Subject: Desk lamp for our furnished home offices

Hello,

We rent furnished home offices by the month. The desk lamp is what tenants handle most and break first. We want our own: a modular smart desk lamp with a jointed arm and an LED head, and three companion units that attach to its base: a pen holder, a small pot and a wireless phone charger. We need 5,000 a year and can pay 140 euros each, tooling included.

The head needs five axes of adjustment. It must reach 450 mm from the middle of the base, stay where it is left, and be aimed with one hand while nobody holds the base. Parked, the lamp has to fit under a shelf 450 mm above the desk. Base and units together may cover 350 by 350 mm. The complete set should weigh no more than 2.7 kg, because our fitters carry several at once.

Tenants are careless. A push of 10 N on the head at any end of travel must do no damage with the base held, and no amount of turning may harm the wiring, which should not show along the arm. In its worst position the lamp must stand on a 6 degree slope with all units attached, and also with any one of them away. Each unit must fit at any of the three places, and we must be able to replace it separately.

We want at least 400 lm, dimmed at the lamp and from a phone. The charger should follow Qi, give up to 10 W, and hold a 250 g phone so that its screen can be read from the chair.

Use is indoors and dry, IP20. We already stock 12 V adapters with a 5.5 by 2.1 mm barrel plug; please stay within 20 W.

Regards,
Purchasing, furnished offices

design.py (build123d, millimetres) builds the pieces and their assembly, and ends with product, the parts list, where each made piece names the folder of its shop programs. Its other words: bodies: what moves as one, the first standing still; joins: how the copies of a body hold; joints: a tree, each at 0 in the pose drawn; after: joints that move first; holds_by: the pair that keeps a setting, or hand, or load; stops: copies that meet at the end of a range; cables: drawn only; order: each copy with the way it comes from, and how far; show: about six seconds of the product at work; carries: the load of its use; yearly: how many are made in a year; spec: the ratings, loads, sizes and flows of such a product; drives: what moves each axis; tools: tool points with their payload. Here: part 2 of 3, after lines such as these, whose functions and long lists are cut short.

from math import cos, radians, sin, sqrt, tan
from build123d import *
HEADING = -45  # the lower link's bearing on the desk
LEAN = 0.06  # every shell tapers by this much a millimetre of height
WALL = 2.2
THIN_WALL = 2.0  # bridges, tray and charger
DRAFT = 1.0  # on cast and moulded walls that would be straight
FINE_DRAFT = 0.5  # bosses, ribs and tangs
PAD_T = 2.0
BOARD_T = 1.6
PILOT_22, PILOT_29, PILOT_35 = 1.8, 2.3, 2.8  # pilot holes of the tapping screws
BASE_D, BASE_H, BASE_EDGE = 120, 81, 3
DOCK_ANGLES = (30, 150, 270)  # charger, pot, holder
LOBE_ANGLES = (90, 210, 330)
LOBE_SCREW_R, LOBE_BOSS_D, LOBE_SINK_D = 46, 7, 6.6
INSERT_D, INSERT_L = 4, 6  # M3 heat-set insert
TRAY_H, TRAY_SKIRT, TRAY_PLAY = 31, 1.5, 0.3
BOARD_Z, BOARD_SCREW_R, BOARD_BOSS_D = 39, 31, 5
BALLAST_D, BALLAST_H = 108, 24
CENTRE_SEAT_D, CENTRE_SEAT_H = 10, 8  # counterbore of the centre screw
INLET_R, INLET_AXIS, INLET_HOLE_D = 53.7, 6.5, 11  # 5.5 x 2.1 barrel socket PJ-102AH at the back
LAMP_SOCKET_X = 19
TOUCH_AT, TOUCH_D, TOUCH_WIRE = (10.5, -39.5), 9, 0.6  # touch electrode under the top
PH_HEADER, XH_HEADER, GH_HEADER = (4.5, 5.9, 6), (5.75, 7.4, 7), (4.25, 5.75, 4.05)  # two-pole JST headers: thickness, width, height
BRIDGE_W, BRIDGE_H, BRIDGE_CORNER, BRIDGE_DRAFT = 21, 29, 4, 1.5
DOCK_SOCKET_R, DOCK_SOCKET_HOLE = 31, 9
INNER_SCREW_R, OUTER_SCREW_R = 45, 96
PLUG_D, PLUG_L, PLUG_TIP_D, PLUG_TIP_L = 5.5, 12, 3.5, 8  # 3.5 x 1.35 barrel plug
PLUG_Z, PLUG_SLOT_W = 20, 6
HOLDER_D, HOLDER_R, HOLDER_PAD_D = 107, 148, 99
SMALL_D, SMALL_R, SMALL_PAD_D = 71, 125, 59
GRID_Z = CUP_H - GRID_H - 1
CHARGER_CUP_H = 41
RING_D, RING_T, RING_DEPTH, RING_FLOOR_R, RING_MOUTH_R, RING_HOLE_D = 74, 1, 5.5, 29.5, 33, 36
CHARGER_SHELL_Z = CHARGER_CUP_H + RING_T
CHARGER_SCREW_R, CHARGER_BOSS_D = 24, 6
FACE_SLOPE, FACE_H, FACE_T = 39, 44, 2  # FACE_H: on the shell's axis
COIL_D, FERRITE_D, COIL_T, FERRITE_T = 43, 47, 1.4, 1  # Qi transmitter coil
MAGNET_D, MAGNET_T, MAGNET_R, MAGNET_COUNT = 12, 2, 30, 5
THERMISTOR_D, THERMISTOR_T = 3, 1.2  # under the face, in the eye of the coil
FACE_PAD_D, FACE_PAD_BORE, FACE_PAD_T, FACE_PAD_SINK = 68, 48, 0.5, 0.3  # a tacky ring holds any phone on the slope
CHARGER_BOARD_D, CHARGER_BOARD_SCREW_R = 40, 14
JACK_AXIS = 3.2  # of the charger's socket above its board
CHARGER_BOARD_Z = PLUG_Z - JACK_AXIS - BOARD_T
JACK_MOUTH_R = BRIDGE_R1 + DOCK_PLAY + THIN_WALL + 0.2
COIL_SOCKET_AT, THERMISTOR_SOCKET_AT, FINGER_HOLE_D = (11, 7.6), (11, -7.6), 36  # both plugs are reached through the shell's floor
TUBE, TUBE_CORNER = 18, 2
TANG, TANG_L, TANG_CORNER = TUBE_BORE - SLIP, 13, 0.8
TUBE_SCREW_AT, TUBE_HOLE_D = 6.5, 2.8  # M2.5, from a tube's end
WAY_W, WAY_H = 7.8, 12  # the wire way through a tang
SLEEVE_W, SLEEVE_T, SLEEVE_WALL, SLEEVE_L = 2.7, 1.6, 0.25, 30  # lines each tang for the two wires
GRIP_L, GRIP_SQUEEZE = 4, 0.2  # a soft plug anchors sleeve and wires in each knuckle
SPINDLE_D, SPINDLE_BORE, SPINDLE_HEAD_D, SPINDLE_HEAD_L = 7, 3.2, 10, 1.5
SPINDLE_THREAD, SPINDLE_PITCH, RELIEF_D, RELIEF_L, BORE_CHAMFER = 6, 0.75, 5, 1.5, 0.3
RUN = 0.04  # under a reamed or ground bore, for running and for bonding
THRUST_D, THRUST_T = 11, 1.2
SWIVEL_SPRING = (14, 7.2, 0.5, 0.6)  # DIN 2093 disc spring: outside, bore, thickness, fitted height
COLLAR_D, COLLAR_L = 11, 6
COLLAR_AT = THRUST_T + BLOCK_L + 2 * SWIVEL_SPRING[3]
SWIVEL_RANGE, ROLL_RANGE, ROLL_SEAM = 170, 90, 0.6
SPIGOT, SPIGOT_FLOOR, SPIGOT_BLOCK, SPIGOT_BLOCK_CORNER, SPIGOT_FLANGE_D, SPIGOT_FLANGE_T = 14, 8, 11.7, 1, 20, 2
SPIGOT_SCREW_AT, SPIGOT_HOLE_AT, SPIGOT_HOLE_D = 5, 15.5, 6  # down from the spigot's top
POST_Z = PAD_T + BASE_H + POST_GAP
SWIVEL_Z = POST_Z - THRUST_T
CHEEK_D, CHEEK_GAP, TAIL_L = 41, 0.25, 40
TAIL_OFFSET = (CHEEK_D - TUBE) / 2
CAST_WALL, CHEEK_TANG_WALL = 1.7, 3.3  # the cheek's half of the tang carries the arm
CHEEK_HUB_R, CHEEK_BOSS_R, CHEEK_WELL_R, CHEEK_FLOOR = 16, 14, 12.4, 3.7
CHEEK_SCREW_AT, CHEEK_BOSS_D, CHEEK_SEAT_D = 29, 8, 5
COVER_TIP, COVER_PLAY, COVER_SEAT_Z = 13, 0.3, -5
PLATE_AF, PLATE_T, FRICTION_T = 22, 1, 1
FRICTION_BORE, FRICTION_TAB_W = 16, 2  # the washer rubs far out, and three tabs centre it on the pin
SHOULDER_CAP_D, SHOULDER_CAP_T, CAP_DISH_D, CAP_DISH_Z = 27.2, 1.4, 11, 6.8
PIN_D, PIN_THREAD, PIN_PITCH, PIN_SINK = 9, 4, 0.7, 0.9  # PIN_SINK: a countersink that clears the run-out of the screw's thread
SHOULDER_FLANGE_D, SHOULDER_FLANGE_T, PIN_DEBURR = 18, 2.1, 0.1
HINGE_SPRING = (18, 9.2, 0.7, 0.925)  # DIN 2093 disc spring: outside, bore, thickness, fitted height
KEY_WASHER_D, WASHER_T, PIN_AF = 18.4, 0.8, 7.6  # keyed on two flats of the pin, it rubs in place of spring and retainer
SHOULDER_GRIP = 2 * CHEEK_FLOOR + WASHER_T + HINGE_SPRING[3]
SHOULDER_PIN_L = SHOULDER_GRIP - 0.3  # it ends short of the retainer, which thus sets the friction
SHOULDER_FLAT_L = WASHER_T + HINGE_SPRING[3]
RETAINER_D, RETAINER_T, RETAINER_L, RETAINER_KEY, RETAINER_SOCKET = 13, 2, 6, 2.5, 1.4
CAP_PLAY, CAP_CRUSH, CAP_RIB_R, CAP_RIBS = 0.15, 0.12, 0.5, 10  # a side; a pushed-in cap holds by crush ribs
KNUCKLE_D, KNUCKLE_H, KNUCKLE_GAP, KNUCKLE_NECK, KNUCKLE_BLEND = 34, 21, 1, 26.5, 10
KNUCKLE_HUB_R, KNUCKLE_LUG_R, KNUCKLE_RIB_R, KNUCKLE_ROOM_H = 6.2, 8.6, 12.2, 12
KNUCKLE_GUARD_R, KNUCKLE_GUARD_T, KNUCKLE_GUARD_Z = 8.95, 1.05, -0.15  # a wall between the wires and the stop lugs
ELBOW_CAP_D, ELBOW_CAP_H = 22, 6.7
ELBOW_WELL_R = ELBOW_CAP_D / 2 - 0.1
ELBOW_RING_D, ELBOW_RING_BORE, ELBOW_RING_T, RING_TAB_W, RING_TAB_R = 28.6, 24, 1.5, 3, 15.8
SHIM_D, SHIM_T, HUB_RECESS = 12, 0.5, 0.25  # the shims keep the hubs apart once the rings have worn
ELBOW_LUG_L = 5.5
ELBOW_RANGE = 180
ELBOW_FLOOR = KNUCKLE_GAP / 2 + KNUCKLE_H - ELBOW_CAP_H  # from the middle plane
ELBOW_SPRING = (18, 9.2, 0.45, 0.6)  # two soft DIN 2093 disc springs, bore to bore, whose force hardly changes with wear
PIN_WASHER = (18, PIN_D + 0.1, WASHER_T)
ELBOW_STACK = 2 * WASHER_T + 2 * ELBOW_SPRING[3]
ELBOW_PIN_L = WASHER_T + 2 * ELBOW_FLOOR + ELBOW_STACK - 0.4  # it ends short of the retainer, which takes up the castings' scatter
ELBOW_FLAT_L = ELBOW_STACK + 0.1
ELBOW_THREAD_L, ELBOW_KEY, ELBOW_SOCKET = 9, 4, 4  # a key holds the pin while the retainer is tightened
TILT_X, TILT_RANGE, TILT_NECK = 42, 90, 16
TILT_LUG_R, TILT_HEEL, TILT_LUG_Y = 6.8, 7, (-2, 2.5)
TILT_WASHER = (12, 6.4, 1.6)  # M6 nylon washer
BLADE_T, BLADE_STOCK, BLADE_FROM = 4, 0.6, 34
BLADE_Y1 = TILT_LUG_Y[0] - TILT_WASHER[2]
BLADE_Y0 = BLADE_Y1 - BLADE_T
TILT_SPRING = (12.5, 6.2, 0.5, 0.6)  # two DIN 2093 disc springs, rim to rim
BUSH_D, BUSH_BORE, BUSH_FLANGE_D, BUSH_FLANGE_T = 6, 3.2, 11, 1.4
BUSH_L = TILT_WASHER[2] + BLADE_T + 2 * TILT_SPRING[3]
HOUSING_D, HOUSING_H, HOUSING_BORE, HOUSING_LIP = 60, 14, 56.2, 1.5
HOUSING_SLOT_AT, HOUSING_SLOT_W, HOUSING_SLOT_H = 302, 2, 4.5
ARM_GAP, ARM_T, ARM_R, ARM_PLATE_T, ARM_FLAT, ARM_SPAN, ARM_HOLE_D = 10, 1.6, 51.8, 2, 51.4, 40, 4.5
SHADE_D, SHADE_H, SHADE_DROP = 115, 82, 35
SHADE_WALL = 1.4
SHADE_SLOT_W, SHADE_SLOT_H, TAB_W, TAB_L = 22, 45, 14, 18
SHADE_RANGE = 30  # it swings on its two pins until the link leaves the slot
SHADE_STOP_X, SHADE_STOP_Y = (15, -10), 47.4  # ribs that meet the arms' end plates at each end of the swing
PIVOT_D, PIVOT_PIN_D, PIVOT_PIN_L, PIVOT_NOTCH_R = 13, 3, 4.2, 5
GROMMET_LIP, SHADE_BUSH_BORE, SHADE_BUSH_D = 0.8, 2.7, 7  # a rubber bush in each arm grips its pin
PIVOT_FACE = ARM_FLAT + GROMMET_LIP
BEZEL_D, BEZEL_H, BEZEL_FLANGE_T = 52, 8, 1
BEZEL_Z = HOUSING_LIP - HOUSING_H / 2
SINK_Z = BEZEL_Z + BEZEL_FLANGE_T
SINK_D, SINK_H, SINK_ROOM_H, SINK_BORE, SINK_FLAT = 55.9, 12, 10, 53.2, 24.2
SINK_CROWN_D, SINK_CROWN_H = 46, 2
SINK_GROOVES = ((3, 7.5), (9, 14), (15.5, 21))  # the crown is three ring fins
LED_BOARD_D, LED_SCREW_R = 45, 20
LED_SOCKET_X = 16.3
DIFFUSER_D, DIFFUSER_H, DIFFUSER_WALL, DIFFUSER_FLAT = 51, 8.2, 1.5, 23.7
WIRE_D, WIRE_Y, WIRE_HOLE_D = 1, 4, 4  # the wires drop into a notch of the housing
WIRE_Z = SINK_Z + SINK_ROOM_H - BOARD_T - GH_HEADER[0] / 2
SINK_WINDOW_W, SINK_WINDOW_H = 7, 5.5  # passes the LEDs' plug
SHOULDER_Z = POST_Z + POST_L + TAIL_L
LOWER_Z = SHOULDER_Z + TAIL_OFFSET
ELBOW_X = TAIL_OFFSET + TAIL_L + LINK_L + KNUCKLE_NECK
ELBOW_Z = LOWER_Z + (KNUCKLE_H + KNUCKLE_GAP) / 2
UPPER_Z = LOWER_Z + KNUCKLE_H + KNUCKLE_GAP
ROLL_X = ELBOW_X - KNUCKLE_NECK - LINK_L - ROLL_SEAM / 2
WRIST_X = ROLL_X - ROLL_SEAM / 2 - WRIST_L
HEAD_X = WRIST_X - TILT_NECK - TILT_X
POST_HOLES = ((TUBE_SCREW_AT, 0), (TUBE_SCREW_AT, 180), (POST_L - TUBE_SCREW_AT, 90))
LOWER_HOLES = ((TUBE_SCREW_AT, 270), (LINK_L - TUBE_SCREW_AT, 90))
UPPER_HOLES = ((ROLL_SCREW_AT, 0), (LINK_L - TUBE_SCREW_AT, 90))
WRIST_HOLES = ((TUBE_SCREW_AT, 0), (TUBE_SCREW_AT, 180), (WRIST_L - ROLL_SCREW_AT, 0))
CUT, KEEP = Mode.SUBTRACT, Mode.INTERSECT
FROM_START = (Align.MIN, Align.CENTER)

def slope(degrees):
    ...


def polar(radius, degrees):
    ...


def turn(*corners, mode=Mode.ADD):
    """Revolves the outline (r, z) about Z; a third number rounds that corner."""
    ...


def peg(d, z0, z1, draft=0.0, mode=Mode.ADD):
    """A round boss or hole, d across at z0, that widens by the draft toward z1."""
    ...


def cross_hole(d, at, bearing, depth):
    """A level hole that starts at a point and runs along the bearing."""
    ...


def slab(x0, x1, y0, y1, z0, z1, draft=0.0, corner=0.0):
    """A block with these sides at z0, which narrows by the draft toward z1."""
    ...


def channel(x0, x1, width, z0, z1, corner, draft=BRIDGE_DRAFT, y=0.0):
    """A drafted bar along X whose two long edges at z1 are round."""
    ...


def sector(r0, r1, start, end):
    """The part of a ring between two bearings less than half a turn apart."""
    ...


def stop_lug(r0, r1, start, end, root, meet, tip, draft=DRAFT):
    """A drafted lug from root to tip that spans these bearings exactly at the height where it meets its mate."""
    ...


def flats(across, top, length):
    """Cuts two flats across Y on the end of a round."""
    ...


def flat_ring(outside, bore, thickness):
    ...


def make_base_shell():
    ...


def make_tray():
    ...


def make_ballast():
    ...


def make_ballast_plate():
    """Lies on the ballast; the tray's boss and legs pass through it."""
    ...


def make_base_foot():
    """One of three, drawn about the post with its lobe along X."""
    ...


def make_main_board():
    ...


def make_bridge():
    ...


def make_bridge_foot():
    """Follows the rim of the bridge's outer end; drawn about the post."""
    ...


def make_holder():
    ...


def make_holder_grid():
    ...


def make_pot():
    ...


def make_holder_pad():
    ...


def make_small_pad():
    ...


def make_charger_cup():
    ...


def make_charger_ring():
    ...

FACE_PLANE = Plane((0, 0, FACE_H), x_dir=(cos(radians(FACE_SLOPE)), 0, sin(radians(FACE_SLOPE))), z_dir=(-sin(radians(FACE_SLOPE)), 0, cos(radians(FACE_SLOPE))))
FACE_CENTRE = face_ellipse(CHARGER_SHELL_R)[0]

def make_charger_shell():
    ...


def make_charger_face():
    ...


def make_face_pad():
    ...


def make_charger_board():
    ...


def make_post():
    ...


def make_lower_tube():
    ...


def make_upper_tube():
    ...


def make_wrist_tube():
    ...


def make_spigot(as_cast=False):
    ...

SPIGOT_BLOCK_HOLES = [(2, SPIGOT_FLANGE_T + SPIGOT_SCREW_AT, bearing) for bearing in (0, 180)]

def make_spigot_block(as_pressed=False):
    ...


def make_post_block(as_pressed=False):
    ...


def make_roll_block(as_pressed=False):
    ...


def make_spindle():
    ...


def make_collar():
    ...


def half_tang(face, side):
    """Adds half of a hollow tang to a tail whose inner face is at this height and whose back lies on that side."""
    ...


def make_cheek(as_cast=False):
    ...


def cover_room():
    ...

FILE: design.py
def make_cheek_cover(as_cast=False):
    """Completes the tail of a cheek to the tube's section; drawn in the cheek's place."""
    with BuildPart() as cover:
        add(channel(COVER_TIP, TAIL_L, TUBE, CHEEK_GAP, -TUBE / 2, TUBE_CORNER, DRAFT, -TAIL_OFFSET))
        peg(CHEEK_D + 2 * COVER_PLAY, CHEEK_GAP, -TUBE / 2, DRAFT, CUT)
        add(cover_room(), mode=CUT)
        half_tang(CHEEK_GAP, -1)
        with Locations((CHEEK_SCREW_AT, -TAIL_OFFSET)):
            peg(CHEEK_BOSS_D, CHEEK_GAP, 1 - TUBE / 2, DRAFT)
            peg(CHEEK_SEAT_D, COVER_SEAT_Z, -TUBE / 2, 2 * DRAFT, CUT)
            peg(2.8, COVER_SEAT_Z, CHEEK_GAP, 2 * DRAFT, CUT)
        with Locations((TAIL_L + TUBE_SCREW_AT, -TAIL_OFFSET)):
            peg(5.6, -1, 1 - TANG / 2, DRAFT)
            if not as_cast:
                peg(2.5, -TUBE / 2, 0, mode=CUT)
    return cover.part


def make_shoulder_plate():
    with BuildPart() as plate:
        with BuildSketch() as plan:
            RegularPolygon(PLATE_AF / 2, 6, major_radius=False)
            fillet(plan.vertices(), 1)
            Circle(PIN_D / 2 + 0.15, mode=CUT)
        extrude(amount=PLATE_T)
    return plate.part


def make_friction_washer():
    with BuildPart() as washer:
        with BuildSketch() as plan:
            Circle(PLATE_AF / 2)
            Circle(FRICTION_BORE / 2, mode=CUT)
            with PolarLocations(PIN_D / 2 + 0.2, 3):
                Rectangle((PLATE_AF - PIN_D) / 2 - 1, FRICTION_TAB_W, align=FROM_START)
            fillet(plan.vertices().filter_by(lambda v: Vector(v).length < FRICTION_BORE / 2 + 0.1), 0.5)
        extrude(amount=FRICTION_T)
    return washer.part


def make_key_washer():
    with BuildPart() as washer:
        peg(KEY_WASHER_D, 0, WASHER_T)
        with BuildSketch():
            Circle(PIN_D / 2 + 0.08)
            Rectangle(2 * PIN_D, PIN_AF + 0.15, mode=KEEP)
        extrude(amount=WASHER_T, mode=CUT)
    return washer.part


def thread_mouth(z, inward, sink=PIN_SINK):
    return (PIN_THREAD / 2 + sink, z), (PIN_THREAD / 2, z + inward * sink)


def make_shoulder_pin():
    """Its flange lies under z = 0; it is bonded in the post's cheek and runs in the link's."""
    journal = (PIN_D - RUN) / 2
    with BuildPart() as pin:
        turn(*thread_mouth(-SHOULDER_FLANGE_T, 1, PIN_DEBURR)[::-1], (SHOULDER_FLANGE_D / 2, -SHOULDER_FLANGE_T), (SHOULDER_FLANGE_D / 2, 0), (journal, 0),
             (journal, SHOULDER_PIN_L - 0.3), (journal - 0.3, SHOULDER_PIN_L), *thread_mouth(SHOULDER_PIN_L, -1))
        flats(PIN_AF, SHOULDER_PIN_L, SHOULDER_FLAT_L)
    return pin.part


def make_retainer():
    with BuildPart() as retainer:
        turn((0, -RETAINER_L), (PIN_THREAD / 2 - 0.45, -RETAINER_L), (PIN_THREAD / 2, 0.45 - RETAINER_L), (PIN_THREAD / 2, 0), (RETAINER_D / 2, 0, 0.3), (RETAINER_D / 2, RETAINER_T, 0.5), (0, RETAINER_T))
        with BuildSketch(Plane.XY.offset(RETAINER_T)):
            RegularPolygon(RETAINER_KEY / 2, 6, major_radius=False)
        extrude(amount=-RETAINER_SOCKET, mode=CUT)
    return retainer.part


def crush_ribs(bore_r, floor, foot, top):
    """Adds round ribs with a lead-in to a skirt; they stand proud of a drafted bore that has this radius at its floor."""
    with BuildPart(mode=Mode.PRIVATE) as rib:
        with Locations((bore_r + (foot - floor) * slope(DRAFT) + CAP_CRUSH - CAP_RIB_R, 0)):
            peg(CAP_RIB_R / 2, foot, foot + 1, 20.5)
            peg(2 * CAP_RIB_R, foot + 1, top, DRAFT)
    with PolarLocations(0, CAP_RIBS, 180 / CAP_RIBS):
        add(rib.part)


def shoulder_cap_rim():
    """The corners of a shoulder cap from the inside of the skirt round to the face."""
    top, under, foot = TUBE / 2, TUBE / 2 - SHOULDER_CAP_T, CHEEK_FLOOR + 0.4
    low, high = [CHEEK_WELL_R - CAP_PLAY + (z - CHEEK_FLOOR) * slope(DRAFT) for z in (foot + 0.4, under)]
    return (low - 1.4, under), (low - 1.3, foot), (low - 0.3, foot), (low, foot + 0.4), (high, under), (SHOULDER_CAP_D / 2, under), (SHOULDER_CAP_D / 2 - 0.03, top, 0.5)


def make_shoulder_cap():
    top, under, seat = TUBE / 2, TUBE / 2 - SHOULDER_CAP_T, CHEEK_FLOOR + SHOULDER_FLANGE_T
    dish = CAP_DISH_D / 2
    with BuildPart() as cap:
        turn(*shoulder_cap_rim(), (dish, top), (dish - 1, CAP_DISH_Z), (2.2, CAP_DISH_Z), (2.15, seat), (dish, seat), (dish + 1, under))
    return cap.part


def make_shoulder_lid():
    with BuildPart() as lid:
        turn(*shoulder_cap_rim(), (0, TUBE / 2), (0, TUBE / 2 - SHOULDER_CAP_T))
        crush_ribs(CHEEK_WELL_R, CHEEK_FLOOR, CHEEK_FLOOR + 0.6, TUBE / 2 - SHOULDER_CAP_T + 0.1)
    return lid.part


# ---------------------------------------------------------------- elbow
def tang_from(shoulder, middle):
    """Adds a tang along X about this height."""
    with BuildPart(mode=Mode.PRIVATE) as tang:
        with BuildSketch(Plane.YZ.offset(shoulder)):
            with Locations((0, middle)):
                RectangleRounded(TANG, TANG, TANG_CORNER)
        extrude(amount=TANG_L, taper=FINE_DRAFT)
        chamfer(tang.faces().sort_by(Axis.X)[-1].edges(), 0.4)
    add(tang.part)


def wire_way(mouth, end, middle, width=WAY_W, height=WAY_H):
    with BuildPart() as way:
        with BuildSketch(Plane.YZ.offset(mouth)):
            with Locations((0, middle)):
                RectangleRounded(width, height, 1)
        extrude(amount=end - mouth, taper=DRAFT)
    return way.part


def knuckle_room():
    inner = KNUCKLE_D / 2 - CAST_WALL
    well, top = ELBOW_CAP_D / 2 + 1.6, KNUCKLE_H - 2
    with BuildPart() as room:
        turn((0, 0), (inner, 0), (inner - 0.4, top, 0.6), (well + 0.15, top, 0.6), (well, KNUCKLE_ROOM_H, 1), (0, KNUCKLE_ROOM_H))
    return room.part


def make_knuckle(as_cast=False):
    middle, crown = KNUCKLE_H / 2, KNUCKLE_H / 2 * slope(DRAFT)
    seat = ELBOW_RING_T - KNUCKLE_GAP / 2
    with BuildPart() as knuckle:
        turn((0, 0), (KNUCKLE_D / 2 - crown, 0, 0.4), (KNUCKLE_D / 2, middle), (KNUCKLE_D / 2 - crown, KNUCKLE_H, 1), (0, KNUCKLE_H))
        # The neck flares into the barrel
        with BuildPart(mode=Mode.PRIVATE) as neck:
            with BuildSketch(Plane.XY.offset(middle)) as plan:
                Circle(KNUCKLE_D / 2 - 0.2)
                Rectangle(KNUCKLE_NECK + 1, TUBE, align=FROM_START)
                fillet(plan.vertices().filter_by(lambda v: 1 < v.X < KNUCKLE_NECK and abs(v.Y) > 1), KNUCKLE_BLEND)
            extrude(amount=TUBE / 2, both=True, taper=DRAFT)
            fillet([e for z in (0, -1) for e in neck.faces().sort_by(Axis.Z)[z].edges().sort_by(Axis.X)[:-1]], TUBE_CORNER)
            add(slab(0, KNUCKLE_NECK, -KNUCKLE_D, KNUCKLE_D, 0, KNUCKLE_H), mode=KEEP)
        add(neck.part)
        tang_from(KNUCKLE_NECK, middle)
        add(knuckle_room(), mode=CUT)
        add(wire_way(KNUCKLE_NECK + TANG_L, KNUCKLE_D / 2 - 3.4, middle), mode=CUT)
        # Six ribs carry the friction ring, and a notch at each keys it
        with PolarLocations(0, 6, 30):
            add(slab(KNUCKLE_RIB_R - 0.3, KNUCKLE_D / 2 - 0.8, -1.1, 1.1, KNUCKLE_H - 1.5, seat, DRAFT))
            add(slab(0, RING_TAB_R + 0.15, -RING_TAB_W / 2 - 0.15, RING_TAB_W / 2 + 0.15, 0, seat), mode=CUT)
        # The hub, its stop lug and the guard round both
        root, guard, lean = KNUCKLE_ROOM_H + 0.1, KNUCKLE_GUARD_R + KNUCKLE_GUARD_T, KNUCKLE_ROOM_H * slope(DRAFT)
        peg(2 * KNUCKLE_HUB_R, HUB_RECESS, root, DRAFT)
        turn((KNUCKLE_GUARD_R, KNUCKLE_GUARD_Z), (guard, KNUCKLE_GUARD_Z), (guard + lean, root), (KNUCKLE_GUARD_R - lean, root))
        add(stop_lug(KNUCKLE_HUB_R - 0.8, guard - 0.5, 180, 360 - ELBOW_RANGE / 2, root, -KNUCKLE_GAP / 2, -ELBOW_LUG_L))
        turn((KNUCKLE_LUG_R, KNUCKLE_GUARD_Z), (guard + 1, KNUCKLE_GUARD_Z), (guard + 1, -ELBOW_LUG_L - 1), (KNUCKLE_LUG_R - lean / 2, -ELBOW_LUG_L - 1), mode=CUT)
        peg(2 * KNUCKLE_HUB_R + 0.6, HUB_RECESS, -ELBOW_LUG_L - 1, DRAFT, CUT)
        peg(2 * ELBOW_WELL_R, KNUCKLE_H - ELBOW_CAP_H, KNUCKLE_H, DRAFT, CUT)
        if as_cast:
            peg(PIN_D - 0.4, 0, KNUCKLE_H - ELBOW_CAP_H, -DRAFT, CUT)
        else:
            peg(PIN_D, 0, KNUCKLE_H, mode=CUT)
            cross_hole(2.5, (KNUCKLE_NECK + TUBE_SCREW_AT, -TUBE, middle), 90, 2 * TUBE)
    return knuckle.part


def make_wire_grip():
    """Its back lies at z = 0, flush with the tang; it is drawn at the size that it has before it is pushed in."""
    with BuildPart() as grip:
        with BuildSketch():
            RectangleRounded(WAY_H + GRIP_SQUEEZE, WAY_W + GRIP_SQUEEZE, 1)
        extrude(amount=GRIP_L, taper=DRAFT)
        chamfer(grip.faces().sort_by(Axis.Z)[-1].edges(), 0.5)
        with BuildSketch():
            SlotOverall(SLEEVE_W - GRIP_SQUEEZE, SLEEVE_T - GRIP_SQUEEZE)
        extrude(amount=GRIP_L, mode=CUT)
    return grip.part


def make_elbow_ring():
    with BuildPart() as ring:
        with BuildSketch() as plan:
            Circle(ELBOW_RING_D / 2)
            with PolarLocations(0, 6, 30):
                Rectangle(RING_TAB_R, RING_TAB_W, align=FROM_START)
            fillet(plan.vertices().filter_by(lambda v: abs(v.Y) > 1), 0.4)
            Circle(ELBOW_RING_BORE / 2, mode=CUT)
        extrude(amount=ELBOW_RING_T)
    return ring.part


def make_elbow_pin():
    """Its flange lies under z = 0; it is bonded in the upper knuckle and runs in the lower, and the retainer goes into the far end."""
    journal, drill = (PIN_D - RUN) / 2, (PIN_THREAD - PIN_PITCH) / 2
    floor = ELBOW_PIN_L - ELBOW_THREAD_L
    with BuildPart() as pin:
        turn((0, -RETAINER_T), (RETAINER_D / 2, -RETAINER_T), (RETAINER_D / 2, 0), (journal, 0), (journal, ELBOW_PIN_L - 0.3), (journal - 0.3, ELBOW_PIN_L),
             *thread_mouth(ELBOW_PIN_L, -1), (PIN_THREAD / 2, floor), (drill, floor), (drill, floor - 2), (0, floor - 2 - drill / slope(59)))
        flats(PIN_AF, ELBOW_PIN_L, ELBOW_FLAT_L)
        bottom = ELBOW_SOCKET + 1 - RETAINER_T
        turn((0, -RETAINER_T), (ELBOW_KEY / 2, -RETAINER_T), (ELBOW_KEY / 2, bottom), (0, bottom + ELBOW_KEY / 2 / slope(59)), mode=CUT)
        with BuildSketch(Plane.XY.offset(-RETAINER_T)):
            RegularPolygon(ELBOW_KEY / 2 + 0.03, 6, major_radius=False)
        extrude(amount=ELBOW_SOCKET, mode=CUT)
    return pin.part


def make_elbow_cap():
    foot = ELBOW_WELL_R - CAP_PLAY
    rim = foot + ELBOW_CAP_H * slope(DRAFT)
    with BuildPart() as cap:
        turn((0, ELBOW_CAP_H - 1.5), (foot - 1.4, ELBOW_CAP_H - 1.5, 0.5), (foot - 1.3, 0), (foot - 0.3, 0), (foot + 0.4 * slope(DRAFT), 0.4), (rim, ELBOW_CAP_H), (0, ELBOW_CAP_H))
        crush_ribs(ELBOW_WELL_R, 0, 0.3, ELBOW_CAP_H)
    return cap.part


# ---------------------------------------------------------------- head
def lug_window():
    return wire_way(TILT_NECK, TILT_HEEL - 2, WIRE_Y, 4, 2.6)


def make_head_lug(as_cast=False):
    """The tilt axis is its Z, and the tang points along X."""
    face, back = TILT_LUG_Y
    with BuildPart() as lug:
        with BuildSketch(Plane.YZ.offset(TILT_HEEL)) as neck:
            side = [(TUBE / 2 - abs(z - face) * slope(DRAFT), z) for z in (-TUBE / 2, face, TUBE / 2)]
            Polygon(*side, *[(-y, z) for y, z in side[::-1]], align=None)
            fillet(neck.vertices().filter_by(lambda v: abs(v.Y - face) > 1), TUBE_CORNER)
        extrude(amount=TILT_NECK - TILT_HEEL, dir=(1, 0, 0))
        tang_from(TILT_NECK, 0)
        with BuildSketch(Plane.XZ):
            lean = TILT_HEEL + TUBE * slope(DRAFT)
            Polygon((0, face - TUBE), (lean, face - TUBE), (TILT_HEEL, face), (lean, face + TUBE), (0, face + TUBE), align=None)
        extrude(amount=TUBE, both=True, mode=CUT)
        with BuildSketch(Plane.XY.offset(face)):
            Circle(TILT_LUG_R)
            Rectangle(TILT_HEEL + 1, 2 * TILT_LUG_R, align=FROM_START)
        extrude(amount=back - face, taper=DRAFT)
        add(wire_way(TILT_NECK + TANG_L, TILT_HEEL + 2.5, 0), mode=CUT)
        add(lug_window(), mode=CUT)
        if not as_cast:
            peg(3, face, back, mode=CUT)
            cross_hole(2.5, (TILT_NECK + TUBE_SCREW_AT, -TUBE, 0), 90, 2 * TUBE)
    return lug.part


def make_tilt_bush():
    journal = (BUSH_D - RUN) / 2
    with BuildPart() as bush:
        turn((BUSH_BORE / 2, -BUSH_FLANGE_T), (BUSH_FLANGE_D / 2, -BUSH_FLANGE_T), (BUSH_FLANGE_D / 2, 0), (journal, 0), (journal, BUSH_L - 0.3), (journal - 0.3, BUSH_L), (BUSH_BORE / 2, BUSH_L))
    return bush.part


def housing_radius(z):
    return HOUSING_BORE / 2 + (z - BEZEL_Z) * slope(DRAFT)


def housing_notch():
    return channel(HOUSING_BORE / 2 - 3, HOUSING_D / 2 + 2, WIRE_HOLE_D + 0.4, HOUSING_H / 2, WIRE_Z - WIRE_HOLE_D / 2, WIRE_HOLE_D / 2 - 0.1, 1.5 * DRAFT, WIRE_Y)


def make_light_housing(as_cast=False):
    half, crown = HOUSING_H / 2, HOUSING_H / 2 * slope(DRAFT)
    heel = TILT_X + TILT_HEEL
    with BuildPart() as housing:
        turn((0, -half), (HOUSING_D / 2 - crown, -half, 1), (HOUSING_D / 2, 0), (HOUSING_D / 2 - crown, half), (0, half))
        # Two arms reach to the shade's pins: two legs and a curved end plate each
        with BuildPart(mode=Mode.PRIVATE) as arm:
            with BuildSketch():
                add(sector(ARM_R - ARM_PLATE_T, ARM_R, 90 - ARM_SPAN / 2, 90 + ARM_SPAN / 2))
                with Locations((0, ARM_FLAT)):
                    Rectangle(HOUSING_D, 5, align=(Align.CENTER, Align.MIN), mode=CUT)
                with Locations(((ARM_GAP + ARM_T) / 2, HOUSING_D / 2 - 4), (-(ARM_GAP + ARM_T) / 2, HOUSING_D / 2 - 4)):
                    Rectangle(ARM_T, ARM_R - HOUSING_D / 2 + 2.6, align=(Align.CENTER, Align.MIN))
            extrude(amount=half, both=True, taper=DRAFT)
        with PolarLocations(0, 2):
            add(arm.part)
        # The tilt blade: its heel and its lower edge are the stops
        with BuildPart(mode=Mode.PRIVATE) as blade:
            with BuildSketch(Plane.XZ.offset(-BLADE_Y1 - BLADE_STOCK)):
                Polygon((HOUSING_D / 2 - 3, -half), (TILT_X - 3, -half), (TILT_X, -TILT_LUG_R), (TILT_X, 0), (heel + BLADE_STOCK, 0), (heel + BLADE_STOCK - crown, half),
                        (HOUSING_D / 2 - 3, half), align=None)
                with Locations((TILT_X, 0)):
                    Circle(TILT_LUG_R)
            extrude(amount=BLADE_T + 2 * BLADE_STOCK)
            with BuildSketch():
                with Locations((0, (BLADE_Y0 + BLADE_Y1) / 2)):
                    Rectangle(HOUSING_D, BLADE_T + 2 * BLADE_STOCK, align=FROM_START)
            extrude(amount=half + 1, both=True, taper=DRAFT, mode=KEEP)
        add(blade.part)
        turn((0, -half), (BEZEL_D / 2 + 0.2, -half), (BEZEL_D / 2 + 0.15, BEZEL_Z), (housing_radius(BEZEL_Z), BEZEL_Z), (housing_radius(half), half), (0, half), mode=CUT)
        add(housing_notch(), mode=CUT)
        if not as_cast:
            with BuildSketch():
                with Locations((BLADE_FROM, (BLADE_Y0 + BLADE_Y1) / 2)):
                    Rectangle(TUBE, 3 * BLADE_T, align=FROM_START)
                    Rectangle(heel - BLADE_FROM, BLADE_T, align=FROM_START, mode=CUT)
            extrude(amount=half, both=True, mode=CUT)
            cross_hole(BUSH_D, (TILT_X, 0, 0), 270, TUBE)
            with BuildSketch(Plane((*polar(HOUSING_D / 2 + 1, HOUSING_SLOT_AT), 0), x_dir=(0, 0, 1), z_dir=(*polar(1, HOUSING_SLOT_AT), 0))):
                SlotOverall(HOUSING_SLOT_H, HOUSING_SLOT_W)
            extrude(amount=-4, mode=CUT)
            for side in (90, 270):
                cross_hole(TUBE_HOLE_D, (0, 0, 0), side, HOUSING_D / 2 + 1)
                cross_hole(ARM_HOLE_D, (*polar(ARM_R - 4, side), 0), side, 5)
    return housing.part


def flatted_round(d, flat, z0, z1, draft):
    """A round with two flats across Y at z0, which narrows by the draft toward z1."""
    with BuildPart() as body:
        with BuildSketch(Plane.XY.offset(z0)):
            Circle(d / 2)
            Rectangle(2 * d, 2 * flat, mode=KEEP)
        extrude(amount=z1 - z0, taper=draft)
    return body.part


def sink_window():
    return Pos(0, WIRE_Y, 0) * wire_way(SINK_D / 2 + 2, SINK_BORE / 2 - 3, WIRE_Z - SINK_Z, SINK_WINDOW_W + 0.2, SINK_WINDOW_H + 0.2)


def make_heat_sink(as_cast=False):
    with BuildPart() as sink:
        top = SINK_D / 2 + (SINK_H - 1) * slope(DRAFT)
        turn((0, 0), (SINK_D / 2, 0), (top, SINK_H - 1), (top - 1, SINK_H), (SINK_CROWN_D / 2, SINK_H), (SINK_CROWN_D / 2 - 0.5, SINK_H + SINK_CROWN_H), (0, SINK_H + SINK_CROWN_H))
        add(flatted_round(SINK_BORE, SINK_FLAT, 0, SINK_ROOM_H, 2 * DRAFT), mode=CUT)
        for r0, r1 in SINK_GROOVES:
            turn((r0, SINK_H + SINK_CROWN_H), (r0 + 0.2, SINK_H, 0.5), (r1 - 0.2, SINK_H, 0.5), (r1, SINK_H + SINK_CROWN_H), mode=CUT)
        add(sink_window(), mode=CUT)
        with PolarLocations(0, 2, 90):
            add(slab(LED_SCREW_R - 3, SINK_D / 2, -3.2, 3.2, SINK_H + SINK_CROWN_H, SINK_H, 3 * DRAFT, 2.8), mode=CUT)
        with PolarLocations(LED_SCREW_R, 2, 90):
            peg(2.6, SINK_H, SINK_ROOM_H, 2 * DRAFT, CUT)
        if not as_cast:
            cross_hole(2.5, (0, -SINK_D, -SINK_Z), 90, 2 * SINK_D)
    return sink.part


def make_led_board():
    with BuildPart() as board:
        with BuildSketch():
            Circle(LED_BOARD_D / 2)
            with PolarLocations(LED_SCREW_R + 2, 2, 90):
                SlotCenterToCenter(4, 2.7, mode=CUT)
        extrude(amount=BOARD_T)
    return board.part


def diffuser_notch():
    return slab(DIFFUSER_D / 2 - 5, DIFFUSER_D / 2 + 3, WIRE_Y - 3.5, WIRE_Y + 3.5, DIFFUSER_H, DIFFUSER_H - 5.5, 3 * DRAFT)


def make_diffuser():
    with BuildPart() as diffuser:
        add(flatted_round(DIFFUSER_D, DIFFUSER_FLAT, DIFFUSER_H, 0, DRAFT))
        add(flatted_round(DIFFUSER_D - 2 * DIFFUSER_WALL, DIFFUSER_FLAT - DIFFUSER_WALL, DIFFUSER_H, DIFFUSER_WALL, DRAFT), mode=CUT)
        with PolarLocations(LED_SCREW_R, 2, 90):
            peg(5, DIFFUSER_H, 1, DRAFT)
            peg(PILOT_22 + 0.05, DIFFUSER_H, DIFFUSER_WALL, mode=CUT)
        add(diffuser_notch(), mode=CUT)
    return diffuser.part


def make_bezel():
    drop, flange = BEZEL_H - BEZEL_FLANGE_T, HOUSING_BORE / 2 - 0.2
    with BuildPart() as bezel:
        turn((BEZEL_D / 2, 0), (flange - 0.03, 0), (flange, BEZEL_FLANGE_T), (BEZEL_D / 2 - 2.8, BEZEL_FLANGE_T), (BEZEL_D / 2 - 1.5, -drop, 0.4), (BEZEL_D / 2 - 0.15, -drop, 0.4))
    return bezel.part


def shade_radius(z):
    return SHADE_D / 2 - LEAN * (z + SHADE_DROP)


def shade_slot():
    return channel(SHADE_D / 2 - 10, SHADE_D / 2 + 5, SHADE_SLOT_W + 0.8, -SHADE_DROP, SHADE_SLOT_H - SHADE_DROP, 4, FINE_DRAFT)


def shade_tab(x0, x1):
    """The grip tab's outline, drawn out between two distances from the head's centre."""
    with BuildPart() as tab:
        with BuildSketch(Plane.YZ.offset(-x0)) as outline:
            Polygon((-TAB_W / 2, -SHADE_DROP), (0.4 - TAB_W / 2, -SHADE_DROP - TAB_L), (TAB_W / 2 - 0.4, -SHADE_DROP - TAB_L), (TAB_W / 2, -SHADE_DROP), align=None)
            fillet(outline.vertices().group_by(Axis.Y)[0], 5)
        extrude(amount=x0 - x1)
    return tab.part


def make_shade():
    rim, top, tip = -SHADE_DROP, SHADE_H - SHADE_DROP, -SHADE_DROP - TAB_L - 1
    with BuildPart() as shade:
        turn((shade_radius(tip) - SHADE_WALL, tip), (shade_radius(tip), tip), (shade_radius(top), top, 0.8), (shade_radius(top) - SHADE_WALL, top))
        with BuildPart(mode=Mode.PRIVATE) as below:
            peg(2 * SHADE_D, tip, rim)
            add(shade_tab(SHADE_D / 2 - 5, SHADE_D / 2 + 5), mode=CUT)
        add(below.part, mode=CUT)
        add(shade_slot(), mode=CUT)
        # On each side, two stop ribs and the rib that keys the pivot
        with BuildPart(mode=Mode.PRIVATE) as ribs:
            add(slab(-0.85, 0.85, PIVOT_FACE - 0.2, SHADE_D / 2, top, PIVOT_NOTCH_R, FINE_DRAFT))
            for x, swing in zip(SHADE_STOP_X, (0, SHADE_RANGE)):
                with BuildPart(mode=Mode.PRIVATE) as stop:
                    add(slab(x - 0.85, x + 0.85, SHADE_STOP_Y, SHADE_D / 2, top, 0, FINE_DRAFT))
                    split(bisect_by=Plane.XY.rotated((0, swing, 0)).offset(HOUSING_H / 2))
                add(stop.part)
            turn((0, rim), (shade_radius(rim) - SHADE_WALL / 2, rim), (shade_radius(top) - SHADE_WALL + 0.3, top), (0, top), mode=KEEP)
        add([ribs.part, mirror(ribs.part, Plane.XZ, Mode.PRIVATE)])
    return shade.part


def make_shade_pivot():
    """A disc whose back fits the shade's wall, with its pin toward -Z and its top toward -X."""
    # The pin is one piece with its disc, which is bonded to the shade once that is over the arms
    with BuildPart() as pivot:
        peg(PIVOT_D, 0, SHADE_WALL + 2, -DRAFT)
        with Locations(Plane((0, 0, -PIVOT_FACE), x_dir=(0, 0, -1), z_dir=(-1, 0, 0))):
            Cone(shade_radius(-PIVOT_D) - SHADE_WALL, shade_radius(PIVOT_D) - SHADE_WALL, 2 * PIVOT_D, mode=KEEP)
        add(slab(-PIVOT_D, -PIVOT_NOTCH_R, -0.6, 0.6, 0, SHADE_WALL + 2), mode=CUT)
        turn((0, 0), (PIVOT_PIN_D / 2, 0), (PIVOT_PIN_D / 2, 0.7 - PIVOT_PIN_L), (PIVOT_PIN_D / 2 - 0.4, -PIVOT_PIN_L), (0, -PIVOT_PIN_L))
    return pivot.part


# ---------------------------------------------------------------- bought parts
def make_screw(d, length, head_d, head_h, crown_d, rim_h, point=0.0, key=0.0):
    """The head bears on z = 0. point: length of a tapping screw's tip; key: hexagon socket, else a cross recess."""
    tip_r, tip_l = (0.1 * d, point) if point else (0.38 * d, 0.12 * d)
    with BuildPart() as screw:
        turn((0, -length), (tip_r, -length), (d / 2, tip_l - length), (d / 2, 0), (head_d / 2, 0), (head_d / 2, rim_h), (crown_d / 2, head_h), (0, head_h))
        with BuildSketch(Plane.XY.offset(head_h)):
            if key:
                RegularPolygon(key / 2, 6, major_radius=False)
            else:
                Rectangle(0.5 * head_d, 0.2 * d)
                Rectangle(0.2 * d, 0.5 * head_d)
        extrude(amount=-0.55 * head_h, mode=CUT)
    return screw.part


def make_long_screw():
    with BuildPart() as screw:
        turn((0, -50), (1.2, -50), (1.5, -49.7), (1.5, -1.65), (2.8, -0.35), (2.8, 0), (0, 0))
        with BuildSketch():
            Rectangle(2.9, 0.6)
            Rectangle(0.6, 2.9)
        extrude(amount=-1.3, mode=CUT)
    return screw.part


def make_set_screw():
    with BuildPart() as screw:
        turn((0, -3), (0.95, -3), (1.25, -2.7), (1.25, 0), (0, 0))
        with BuildSketch():
            RegularPolygon(0.65, 6, major_radius=False)
        extrude(amount=-1.2, mode=CUT)
    return screw.part


def make_insert():
    with BuildPart() as insert:
        turn((1.5, -INSERT_L), (INSERT_D / 2, -INSERT_L), (INSERT_D / 2, 0), (1.5, 0))
    return insert.part


def make_disc_spring(outside, bore, thickness, height):
    """As fitted: its rim stands on z = 0 and the edge of its bore is highest."""
    with BuildPart() as spring:
        turn((outside / 2, 0), (outside / 2, thickness), (bore / 2, height), (bore / 2, height - thickness))
    return spring.part


def make_grommet(hole, wall, bore, flange):
    # Lines a hole in a wall whose outer face is z = 0
    lip = GROMMET_LIP
    with BuildPart() as grommet:
        turn((bore / 2, lip), (flange / 2, lip), (flange / 2, 0), (hole / 2, 0), (hole / 2, -wall), (hole / 2 + 0.5, -wall), (hole / 2 - 0.2, -wall - lip), (bore / 2, -wall - lip))
    return grommet.part


def make_thermistor():
    with BuildPart() as bead:
        peg(THERMISTOR_D, 0, THERMISTOR_T)
    return bead.part


def make_magnet():
    with BuildPart() as magnet:
        peg(MAGNET_D, 0, MAGNET_T)
        chamfer(magnet.edges().filter_by(GeomType.CIRCLE), 0.15)
    return magnet.part


def make_coil():
    with BuildPart() as coil:
        turn((COIL_D / 4, 0), (COIL_D / 2, 0), (COIL_D / 2, COIL_T), (FERRITE_D / 2, COIL_T), (FERRITE_D / 2, COIL_T + FERRITE_T), (2.5, COIL_T + FERRITE_T), (2.5, COIL_T), (COIL_D / 4, COIL_T))
    return coil.part


def make_level_socket(length, width, height, axis, bore, pin):
    """A barrel socket that lies on its board with the mouth at x = 0."""
    with BuildPart() as socket:
        add(slab(0, length, -width / 2, width / 2, 0, height))
        cross_hole(bore, (0, 0, axis), 0, length - 2)
        with Locations(Plane((1.5, 0, axis), z_dir=(1, 0, 0))):
            peg(pin, 0, length - 2)
    return socket.part


DOCK_SOCKET_D, DOCK_SOCKET_L = 7.5, 9.5
PLUG_GRIP = 2  # how far a JST plug stands out of its header


def make_dock_socket():
    with BuildPart() as socket:
        peg(DOCK_SOCKET_D, 0, DOCK_SOCKET_L)
        peg(PLUG_TIP_D + 0.06, 1, DOCK_SOCKET_L, mode=CUT)
        peg(1.3, 1, DOCK_SOCKET_L - 1.5)
    return socket.part


def make_dock_plug():
    with BuildPart() as plug:
        turn((0, -PLUG_L), (PLUG_D / 2 - 0.8, -PLUG_L), (PLUG_D / 2, 3 - PLUG_L), (PLUG_D / 2, 0), (PLUG_TIP_D / 2, 0), (PLUG_TIP_D / 2, PLUG_TIP_L), (0.68, PLUG_TIP_L), (0.68, 0), (0, 0))
    return plug.part


def make_header(thickness, width, height):
    """Open toward +Z, with a slot for the key of its plug."""
    x, y = thickness / 2, width / 2
    with BuildPart() as header:
        add(slab(-x, x, -y, y, 0, height))
        add(slab(0.5 - x, x - 0.5, 0.5 - y, y - 0.5, 1.5, height), mode=CUT)
        add(slab(0, thickness, -0.55, 0.55, 2.5, height), mode=CUT)
    return header.part

def make_header_plug(thickness, width, height):
    x, y = thickness / 2 - 0.49, width / 2 - 0.49
    with BuildPart() as plug:
        add(slab(-x, x, -y, y, 1.5, height + PLUG_GRIP))
        add(slab(0, thickness / 2, -0.5, 0.5, 3, height + PLUG_GRIP))
    return plug.part


def make_sleeve():
    with BuildPart() as sleeve:
        with BuildSketch():
            SlotOverall(SLEEVE_W, SLEEVE_T)
            SlotOverall(SLEEVE_W - 2 * SLEEVE_WALL, SLEEVE_T - 2 * SLEEVE_WALL, mode=CUT)
        extrude(amount=SLEEVE_L)
    return sleeve.part


TOUCH_L = BASE_H - WALL - BOARD_Z - BOARD_T


def make_touch_spring():
    # Its last turn is soldered to its pad, and the wire's end goes through the board
    return flat_ring(TOUCH_D, TOUCH_D - 2 * TOUCH_WIRE, TOUCH_L)


# ---------------------------------------------------------------- where the groups stand
FLIP = Rot(180, 0, 0)
LAMP = Rot(0, 0, HEADING)
BASE = LAMP * Pos(0, 0, PAD_T)
DOCKS = [BASE * Rot(0, 0, a) for a in DOCK_ANGLES]
LOBES = [BASE * Rot(0, 0, a) for a in LOBE_ANGLES]
MAIN = BASE * Pos(0, 0, BOARD_Z)
CHARGER, POT, HOLDER = [dock * Pos(r, 0, 0) for dock, r in zip(DOCKS, (SMALL_R, SMALL_R, HOLDER_R))]
CHARGER_BOARD = CHARGER * Pos(0, 0, CHARGER_BOARD_Z)
CHARGER_SHELL = CHARGER * Pos(0, 0, CHARGER_SHELL_Z)
FACE = CHARGER_SHELL * FACE_PLANE.location
UNDER_FACE = FACE * Pos(FACE_CENTRE, 0, 0) * FLIP
SWIVEL = LAMP * Pos(0, 0, SWIVEL_Z)
POST = LAMP * Pos(0, 0, POST_Z)
POST_CHEEK = LAMP * Plane((TAIL_OFFSET, 0, SHOULDER_Z), x_dir=(0, 0, -1), z_dir=(0, -1, 0)).location
LINK_CHEEK = LAMP * Plane((TAIL_OFFSET, 0, SHOULDER_Z), x_dir=(1, 0, 0), z_dir=(0, 1, 0)).location
ALONG = Rot(0, 90, 0)
LOWER = LAMP * Pos(TAIL_OFFSET + TAIL_L, 0, LOWER_Z) * ALONG
ELBOW = LAMP * Pos(ELBOW_X, 0, ELBOW_Z)
ELBOW_UP = ELBOW * Rot(0, 0, 180)
ELBOW_DOWN = ELBOW_UP * FLIP
UPPER = LAMP * Pos(ROLL_X + ROLL_SEAM / 2, 0, UPPER_Z) * ALONG
ROLL = LAMP * Plane((ROLL_X + THRUST_T / 2, 0, UPPER_Z), x_dir=(0, -1, 0), z_dir=(-1, 0, 0)).location
WRIST = LAMP * Pos(WRIST_X, 0, UPPER_Z) * ALONG
HEAD = LAMP * Pos(HEAD_X, 0, UPPER_Z)
TILT = HEAD * Pos(TILT_X, 0, 0) * Rot(-90, 0, 0)
LED_BOARD = HEAD * Pos(0, 0, SINK_Z + SINK_ROOM_H) * FLIP
LAMP_SOCKET = MAIN * Pos(LAMP_SOCKET_X, 0, BOARD_T)
COIL_SOCKET = CHARGER_BOARD * Pos(*COIL_SOCKET_AT, BOARD_T)
THERMISTOR_SOCKET = CHARGER_BOARD * Pos(*THERMISTOR_SOCKET_AT, BOARD_T)
LED_SOCKET = LED_BOARD * Plane((LED_SOCKET_X, -WIRE_Y, BOARD_T + GH_HEADER[0] / 2), x_dir=(0, 0, 1), z_dir=(1, 0, 0)).location
# Each sleeve runs from its tube into a casting
CHEEK_SLEEVE = Pos(TAIL_L + TANG_L + 1.5, -TAIL_OFFSET - 1.2, 2.45) * Rot(0, 0, 8) * Rot(0, -90, 0)
KNUCKLE_SLEEVE = Pos(KNUCKLE_D / 2 - 1.5 + SLEEVE_L, 0, (KNUCKLE_H + KNUCKLE_GAP) / 2) * Rot(0, -90, 0)
KNUCKLE_GRIP = Pos(KNUCKLE_NECK + TANG_L, 0, (KNUCKLE_H + KNUCKLE_GAP) / 2) * Rot(0, -90, 0)
SLEEVES = [POST_CHEEK * CHEEK_SLEEVE, LINK_CHEEK * CHEEK_SLEEVE, ELBOW_DOWN * KNUCKLE_SLEEVE, ELBOW_UP * KNUCKLE_SLEEVE,
           HEAD * Pos(TILT_X + TILT_HEEL - 1.5 + SLEEVE_L, WIRE_Y, 0) * Rot(0, -90, 0)]


def up(z):
    return Pos(0, 0, z)


def outward(radius, bearing, z=0.0):
    """A place this far from the axis whose Z points away from it."""
    return Rot(0, 0, bearing) * Pos(radius, 0, z) * ALONG


def tube_screws(tube, holes):
    return [tube * outward(TUBE / 2, bearing, z) for z, bearing in holes]


def point(place, x=0.0, y=0.0, z=0.0):
    return [round(v, 3) for v in (place * Pos(x, y, z)).position]


def way(place, x=0.0, y=0.0, z=0.0):
    return [round(v, 5) for v in ((place * Pos(x, y, z)).position - place.position).normalized()]


if __name__ == "__main__":
    tube_screw = make_screw(2.5, 5, 4.7, 1.4, 2.4, 0.45, key=1.5)
    sink_screw = make_screw(2.5, 6, 4.7, 1.4, 2.4, 0.45, key=1.5)
    small_screw = make_screw(2.2, 6.5, 4.2, 1.8, 2.8, 1.05, point=1.76)
    swivel_spring, key_washer, pin_washer = make_disc_spring(*SWIVEL_SPRING), make_key_washer(), flat_ring(*PIN_WASHER)
    bridge, foot, small_pad, insert, long_screw = make_bridge(), make_base_foot(), make_small_pad(), make_insert(), make_long_screw()
    cheek, cover, plate, knuckle, elbow_cap = make_cheek(), make_cheek_cover(), make_shoulder_plate(), make_knuckle(), make_elbow_cap()
    roll_block, spindle, collar, retainer, dock_plug = make_roll_block(), make_spindle(), make_collar(), make_retainer(), make_dock_plug()
    pivots, cheeks, knuckles = (SWIVEL, ROLL), (POST_CHEEK, LINK_CHEEK), (ELBOW_DOWN, ELBOW_UP)
    spigot_skin = SPIGOT / 2 - SPIGOT_SCREW_AT * slope(FINE_DRAFT) + 0.02

    assembly = Compound(children=[
        BASE * make_base_shell(),  # Base shell-1
        BASE * make_tray(),  # Tray-1
        BASE * make_ballast(),  # Ballast-1
        BASE * up(BALLAST_H) * make_ballast_plate(),  # Ballast plate-1
        *[lobe * up(-PAD_T) * foot for lobe in LOBES],  # Base foot
        *[lobe * Pos(LOBE_SCREW_R, 0, TRAY_H) * FLIP * insert for lobe in LOBES],  # Insert
        *[lobe * Pos(LOBE_SCREW_R, 0, 0.15) * FLIP * long_screw for lobe in LOBES],  # Long screw
        BASE * up(CENTRE_SEAT_H) * FLIP * make_screw(4, 30, 8, 3.1, 4.9, 1.4),  # Centre screw-1
        MAIN * make_main_board(),  # Main board-1
        *[MAIN * place * up(BOARD_T) * small_screw for place in PolarLocations(BOARD_SCREW_R, 6)],  # Board screw
        MAIN * Pos(-INLET_R, 0, BOARD_T) * make_level_socket(14.4, 9, 11, INLET_AXIS, 6.3, 2),  # Inlet socket-1
        *[dock * Pos(DOCK_SOCKET_R, 0, BOARD_Z) * FLIP * make_dock_socket() for dock in DOCKS],  # Dock socket
        LAMP_SOCKET * make_header(*PH_HEADER),  # Lamp socket-1
        LAMP_SOCKET * make_header_plug(*PH_HEADER),  # Lamp plug-1
        MAIN * Pos(*TOUCH_AT, BOARD_T) * make_touch_spring(),  # Touch spring-1
        *[dock * bridge for dock in DOCKS],  # Bridge
        *[dock * up(-PAD_T) * make_bridge_foot() for dock in DOCKS],  # Bridge foot
        *[dock * Pos(INNER_SCREW_R, 0, BRIDGE_H - THIN_WALL) * FLIP * make_screw(3.5, 9.5, 6.6, 2.9, 4.5, 1.7, point=2.8) for dock in DOCKS],  # Bridge screw
        *[dock * Pos(OUTER_SCREW_R, 0, BRIDGE_H - THIN_WALL) * FLIP * small_screw for dock in DOCKS],  # Unit screw
        DOCKS[0] * Pos(DOCK_SOCKET_R, 0, BOARD_Z - DOCK_SOCKET_L) * dock_plug,  # Dock plug-1
        DOCKS[0] * Pos(JACK_MOUTH_R, 0, PLUG_Z) * ALONG * dock_plug,  # Dock plug-2
        HOLDER * make_holder(),  # Holder-1
        HOLDER * up(GRID_Z) * make_holder_grid(),  # Holder grid-1
        HOLDER * up(-PAD_T) * make_holder_pad(),  # Holder pad-1
        POT * make_pot(),  # Pot-1
        *[unit * up(-PAD_T) * small_pad for unit in (CHARGER, POT)],  # Small pad
        CHARGER * make_charger_cup(),  # Charger cup-1
        CHARGER_BOARD * make_charger_board(),  # Charger board-1
        *[CHARGER_BOARD * place * up(BOARD_T) * small_screw for place in PolarLocations(CHARGER_BOARD_SCREW_R, 3)],  # Board screw
        CHARGER_BOARD * Pos(JACK_MOUTH_R - SMALL_R, 0, BOARD_T) * make_level_socket(11, 6, 6.2, JACK_AXIS, PLUG_TIP_D + 0.06, 1.3),  # Charger socket-1
        COIL_SOCKET * make_header(*XH_HEADER),  # Coil socket-1
        COIL_SOCKET * make_header_plug(*XH_HEADER),  # Coil plug-1
        THERMISTOR_SOCKET * make_header(*PH_HEADER),  # Thermistor socket-1
        THERMISTOR_SOCKET * make_header_plug(*PH_HEADER),  # Thermistor plug-1
        CHARGER * up(CHARGER_CUP_H - RING_DEPTH) * make_charger_ring(),  # Charger ring-1
        CHARGER_SHELL * make_charger_shell(),  # Charger shell-1
        *[CHARGER_SHELL * place * up(THIN_WALL) * make_screw(2.9, 9.5, 5.5, 2.4, 3.6, 1.4, point=2.3) for place in PolarLocations(CHARGER_SCREW_R, 4, 45)],  # Charger screw
        FACE * make_charger_face(),  # Charger face-1
        FACE * Pos(FACE_CENTRE, 0, FACE_T - FACE_PAD_SINK) * make_face_pad(),  # Face pad-1
        UNDER_FACE * make_thermistor(),  # Thermistor-1
        UNDER_FACE * make_coil(),  # Coil-1
        *[UNDER_FACE * place * make_magnet() for place in PolarLocations(MAGNET_R, MAGNET_COUNT, 180)],  # Magnet
        BASE * up(TRAY_H) * make_spigot(),  # Spigot-1
        SWIVEL * outward(SPIGOT / 2 - 0.1, 0, -SPIGOT_FLANGE_T - SPIGOT_HOLE_AT) * make_grommet(SPIGOT_HOLE_D, 1.15, 4.4, 8),  # Spigot grommet-1
        SWIVEL * make_spigot_block(),  # Spigot block-1
        *[SWIVEL * outward(spigot_skin, bearing, -depth) * make_screw(2, 3, 4, 1.6, 2.4, 0.7) for _, depth, bearing in SPIGOT_BLOCK_HOLES],  # Spigot screw
        POST * FLIP * make_post_block(),  # Post block-1
        ROLL * roll_block,  # Roll block-1
        ROLL * up(THRUST_T) * Rot(0, 180, 0) * roll_block,  # Roll block-2
        *[pivot * spindle for pivot in pivots],  # Spindle
        *[pivot * flat_ring(THRUST_D, SPINDLE_D + 0.1, THRUST_T) for pivot in pivots],  # Thrust washer
        *[pivot * up(COLLAR_AT - SWIVEL_SPRING[3]) * side * swivel_spring for pivot in pivots for side in (FLIP, Pos())],  # Swivel spring
        *[pivot * up(COLLAR_AT) * collar for pivot in pivots],  # Collar
        *[pivot * outward(SPINDLE_THREAD / 2 + 3, 0, COLLAR_AT + COLLAR_L / 2) * make_set_screw() for pivot in pivots],  # Set screw
        POST * make_post(),  # Post-1
        LOWER * make_lower_tube(),  # Lower tube-1
        UPPER * make_upper_tube(),  # Upper tube-1
        WRIST * make_wrist_tube(),  # Wrist tube-1
        *[place * tube_screw for place in tube_screws(POST, POST_HOLES) + tube_screws(LOWER, LOWER_HOLES) + tube_screws(UPPER, UPPER_HOLES) + tube_screws(WRIST, WRIST_HOLES)],  # Tube screw
        *[side * cheek for side in cheeks],  # Cheek
        *[side * cover for side in cheeks],  # Cheek cover
        *[side * Pos(CHEEK_SCREW_AT, -TAIL_OFFSET, COVER_SEAT_Z) * FLIP * make_screw(2.5, 10, 4.5, 2.5, 4.1, 2.25, key=2) for side in cheeks],  # Cover screw
        *[side * up(FRICTION_T / 2) * plate for side in cheeks],  # Shoulder plate
        POST_CHEEK * up(-FRICTION_T / 2) * make_friction_washer(),  # Friction washer-1
        POST_CHEEK * up(CHEEK_FLOOR) * FLIP * make_shoulder_pin(),  # Shoulder pin-1
        POST_CHEEK * FLIP * up(CHEEK_FLOOR) * key_washer,  # Key washer-1
        LINK_CHEEK * up(CHEEK_FLOOR + WASHER_T) * make_disc_spring(*HINGE_SPRING),  # Hinge spring-1
        LINK_CHEEK * up(SHOULDER_GRIP - CHEEK_FLOOR) * retainer,  # Retainer-1
        POST_CHEEK * make_shoulder_cap(),  # Shoulder cap-1
        POST_CHEEK * up(CAP_DISH_Z) * make_screw(4, 5, 7.6, 2.2, 3.6, 0.7, key=2.5),  # Cap screw-1
        LINK_CHEEK * make_shoulder_lid(),  # Shoulder lid-1
        *[side * up(KNUCKLE_GAP / 2) * knuckle for side in knuckles],  # Knuckle
        ELBOW_DOWN * make_elbow_ring(),  # Steel ring-1
        ELBOW_UP * make_elbow_ring(),  # Bronze ring-1
        *[side * flat_ring(SHIM_D, PIN_D + 0.1, SHIM_T) for side in knuckles],  # Shim
        *[side * KNUCKLE_GRIP * make_wire_grip() for side in knuckles],  # Wire grip
        ELBOW_UP * up(ELBOW_FLOOR) * pin_washer,  # Pin washer-1
        ELBOW_UP * up(ELBOW_FLOOR + WASHER_T) * FLIP * make_elbow_pin(),  # Elbow pin-1
        ELBOW_DOWN * up(ELBOW_FLOOR) * key_washer,  # Key washer-2
        ELBOW_DOWN * up(ELBOW_FLOOR + WASHER_T) * make_disc_spring(*ELBOW_SPRING),  # Elbow spring-1
        ELBOW_DOWN * up(ELBOW_FLOOR + ELBOW_STACK - WASHER_T) * FLIP * make_disc_spring(*ELBOW_SPRING),  # Elbow spring-2
        ELBOW_DOWN * up(ELBOW_FLOOR + ELBOW_STACK - WASHER_T) * pin_washer,  # Pin washer-2
        ELBOW_DOWN * up(ELBOW_FLOOR + ELBOW_STACK) * retainer,  # Retainer-2
        *[side * up(ELBOW_FLOOR) * elbow_cap for side in knuckles],  # Elbow cap
        TILT * make_head_lug(),  # Head lug-1
        TILT * up(BLADE_Y1) * flat_ring(*TILT_WASHER),  # Tilt washer-1
        *[TILT * up(BLADE_Y0 - TILT_SPRING[3]) * side * make_disc_spring(*TILT_SPRING) for side in (Pos(), FLIP)],  # Tilt spring
        TILT * up(TILT_LUG_Y[0] - BUSH_L) * make_tilt_bush(),  # Tilt bush-1
        TILT * up(TILT_LUG_Y[0] - BUSH_L - BUSH_FLANGE_T) * FLIP * make_screw(3, 12, 5.5, 3, 5, 2.7, key=2.5),  # Tilt screw-1
        HEAD * make_light_housing(),  # Light housing-1
        HEAD * Pos(HOUSING_D / 2 - 0.1, WIRE_Y, WIRE_Z) * ALONG * make_grommet(WIRE_HOLE_D, 2.1, 2.5, 5.5),  # Head grommet-1
        HEAD * up(BEZEL_Z) * make_bezel(),  # Bezel-1
        HEAD * up(SINK_Z) * make_heat_sink(),  # Heat sink-1
        LED_BOARD * make_led_board(),  # LED board-1
        LED_SOCKET * make_header(*GH_HEADER),  # LED socket-1
        LED_SOCKET * make_header_plug(*GH_HEADER),  # LED plug-1
        HEAD * up(SINK_Z + SINK_ROOM_H - BOARD_T - DIFFUSER_H) * make_diffuser(),  # Diffuser-1
        *[HEAD * place * up(SINK_Z + SINK_H) * make_screw(2.2, 9.5, 4.2, 1.8, 2.8, 1.05, point=1.76) for place in PolarLocations(LED_SCREW_R, 2, 90)],  # Light screw
        *[HEAD * outward(HOUSING_D / 2, side) * sink_screw for side in (90, 270)],  # Sink screw
        *[HEAD * outward(ARM_FLAT, side) * make_grommet(ARM_HOLE_D, ARM_FLAT - ARM_R + ARM_PLATE_T, SHADE_BUSH_BORE, SHADE_BUSH_D) for side in (90, 270)],  # Shade bush
        *[HEAD * outward(PIVOT_FACE, side) * make_shade_pivot() for side in (90, 270)],  # Shade pivot
        HEAD * make_shade(),  # Shade-1
        *[place * make_sleeve() for place in SLEEVES],  # Sleeve
    ])


# ---------------------------------------------------------------- the product
def made(folder, material, finish, **more):
    return {"folder": folder, "material": material, "finish": finish, **more}


def bought(name, finish, **more):
    return {"bought": name, "finish": finish, **more}


def thread(male, d, pitch, start, end):
    return {"male": male, "d": d, "pitch": pitch, "from": list(start), "to": list(end)}


def copies(name, *numbers):
    return [f"{name}-{n}" for n in numbers]


def put(names, place, x=0.0, y=0.0, z=0.0):
    """A step of assembly: these copies come from (x, y, z) away, as seen from that place."""
    return {"put": names if isinstance(names, list) else [names], "from": way(place, x, y, z), "travel": round(Vector(x, y, z).length, 1)}


def group(name, first, *steps):
    return {"group": name, "steps": [{"put": [first]}, *steps]}


def pivot_steps(place, n, running, springs):
    return [put(f"Spindle-{n}", place, z=-40), put(f"Thrust washer-{n}", place, z=25), put(running, place, z=25),
            *[put(spring, place, z=10) for spring in copies("Swivel spring", *springs)], put(f"Collar-{n}", place, z=10), put(f"Set screw-{n}", place, x=8)]


TUBE_SCREWS = tube_screws(POST, POST_HOLES) + tube_screws(LOWER, LOWER_HOLES) + tube_screws(UPPER, UPPER_HOLES) + tube_screws(WRIST, WRIST_HOLES)


def screw_in(*numbers):
    return [put(f"Tube screw-{n}", TUBE_SCREWS[n - 1], z=8) for n in numbers]


def sleeve_in(n):
    return put(f"Sleeve-{n}", SLEEVES[n - 1], z=-SLEEVE_L)
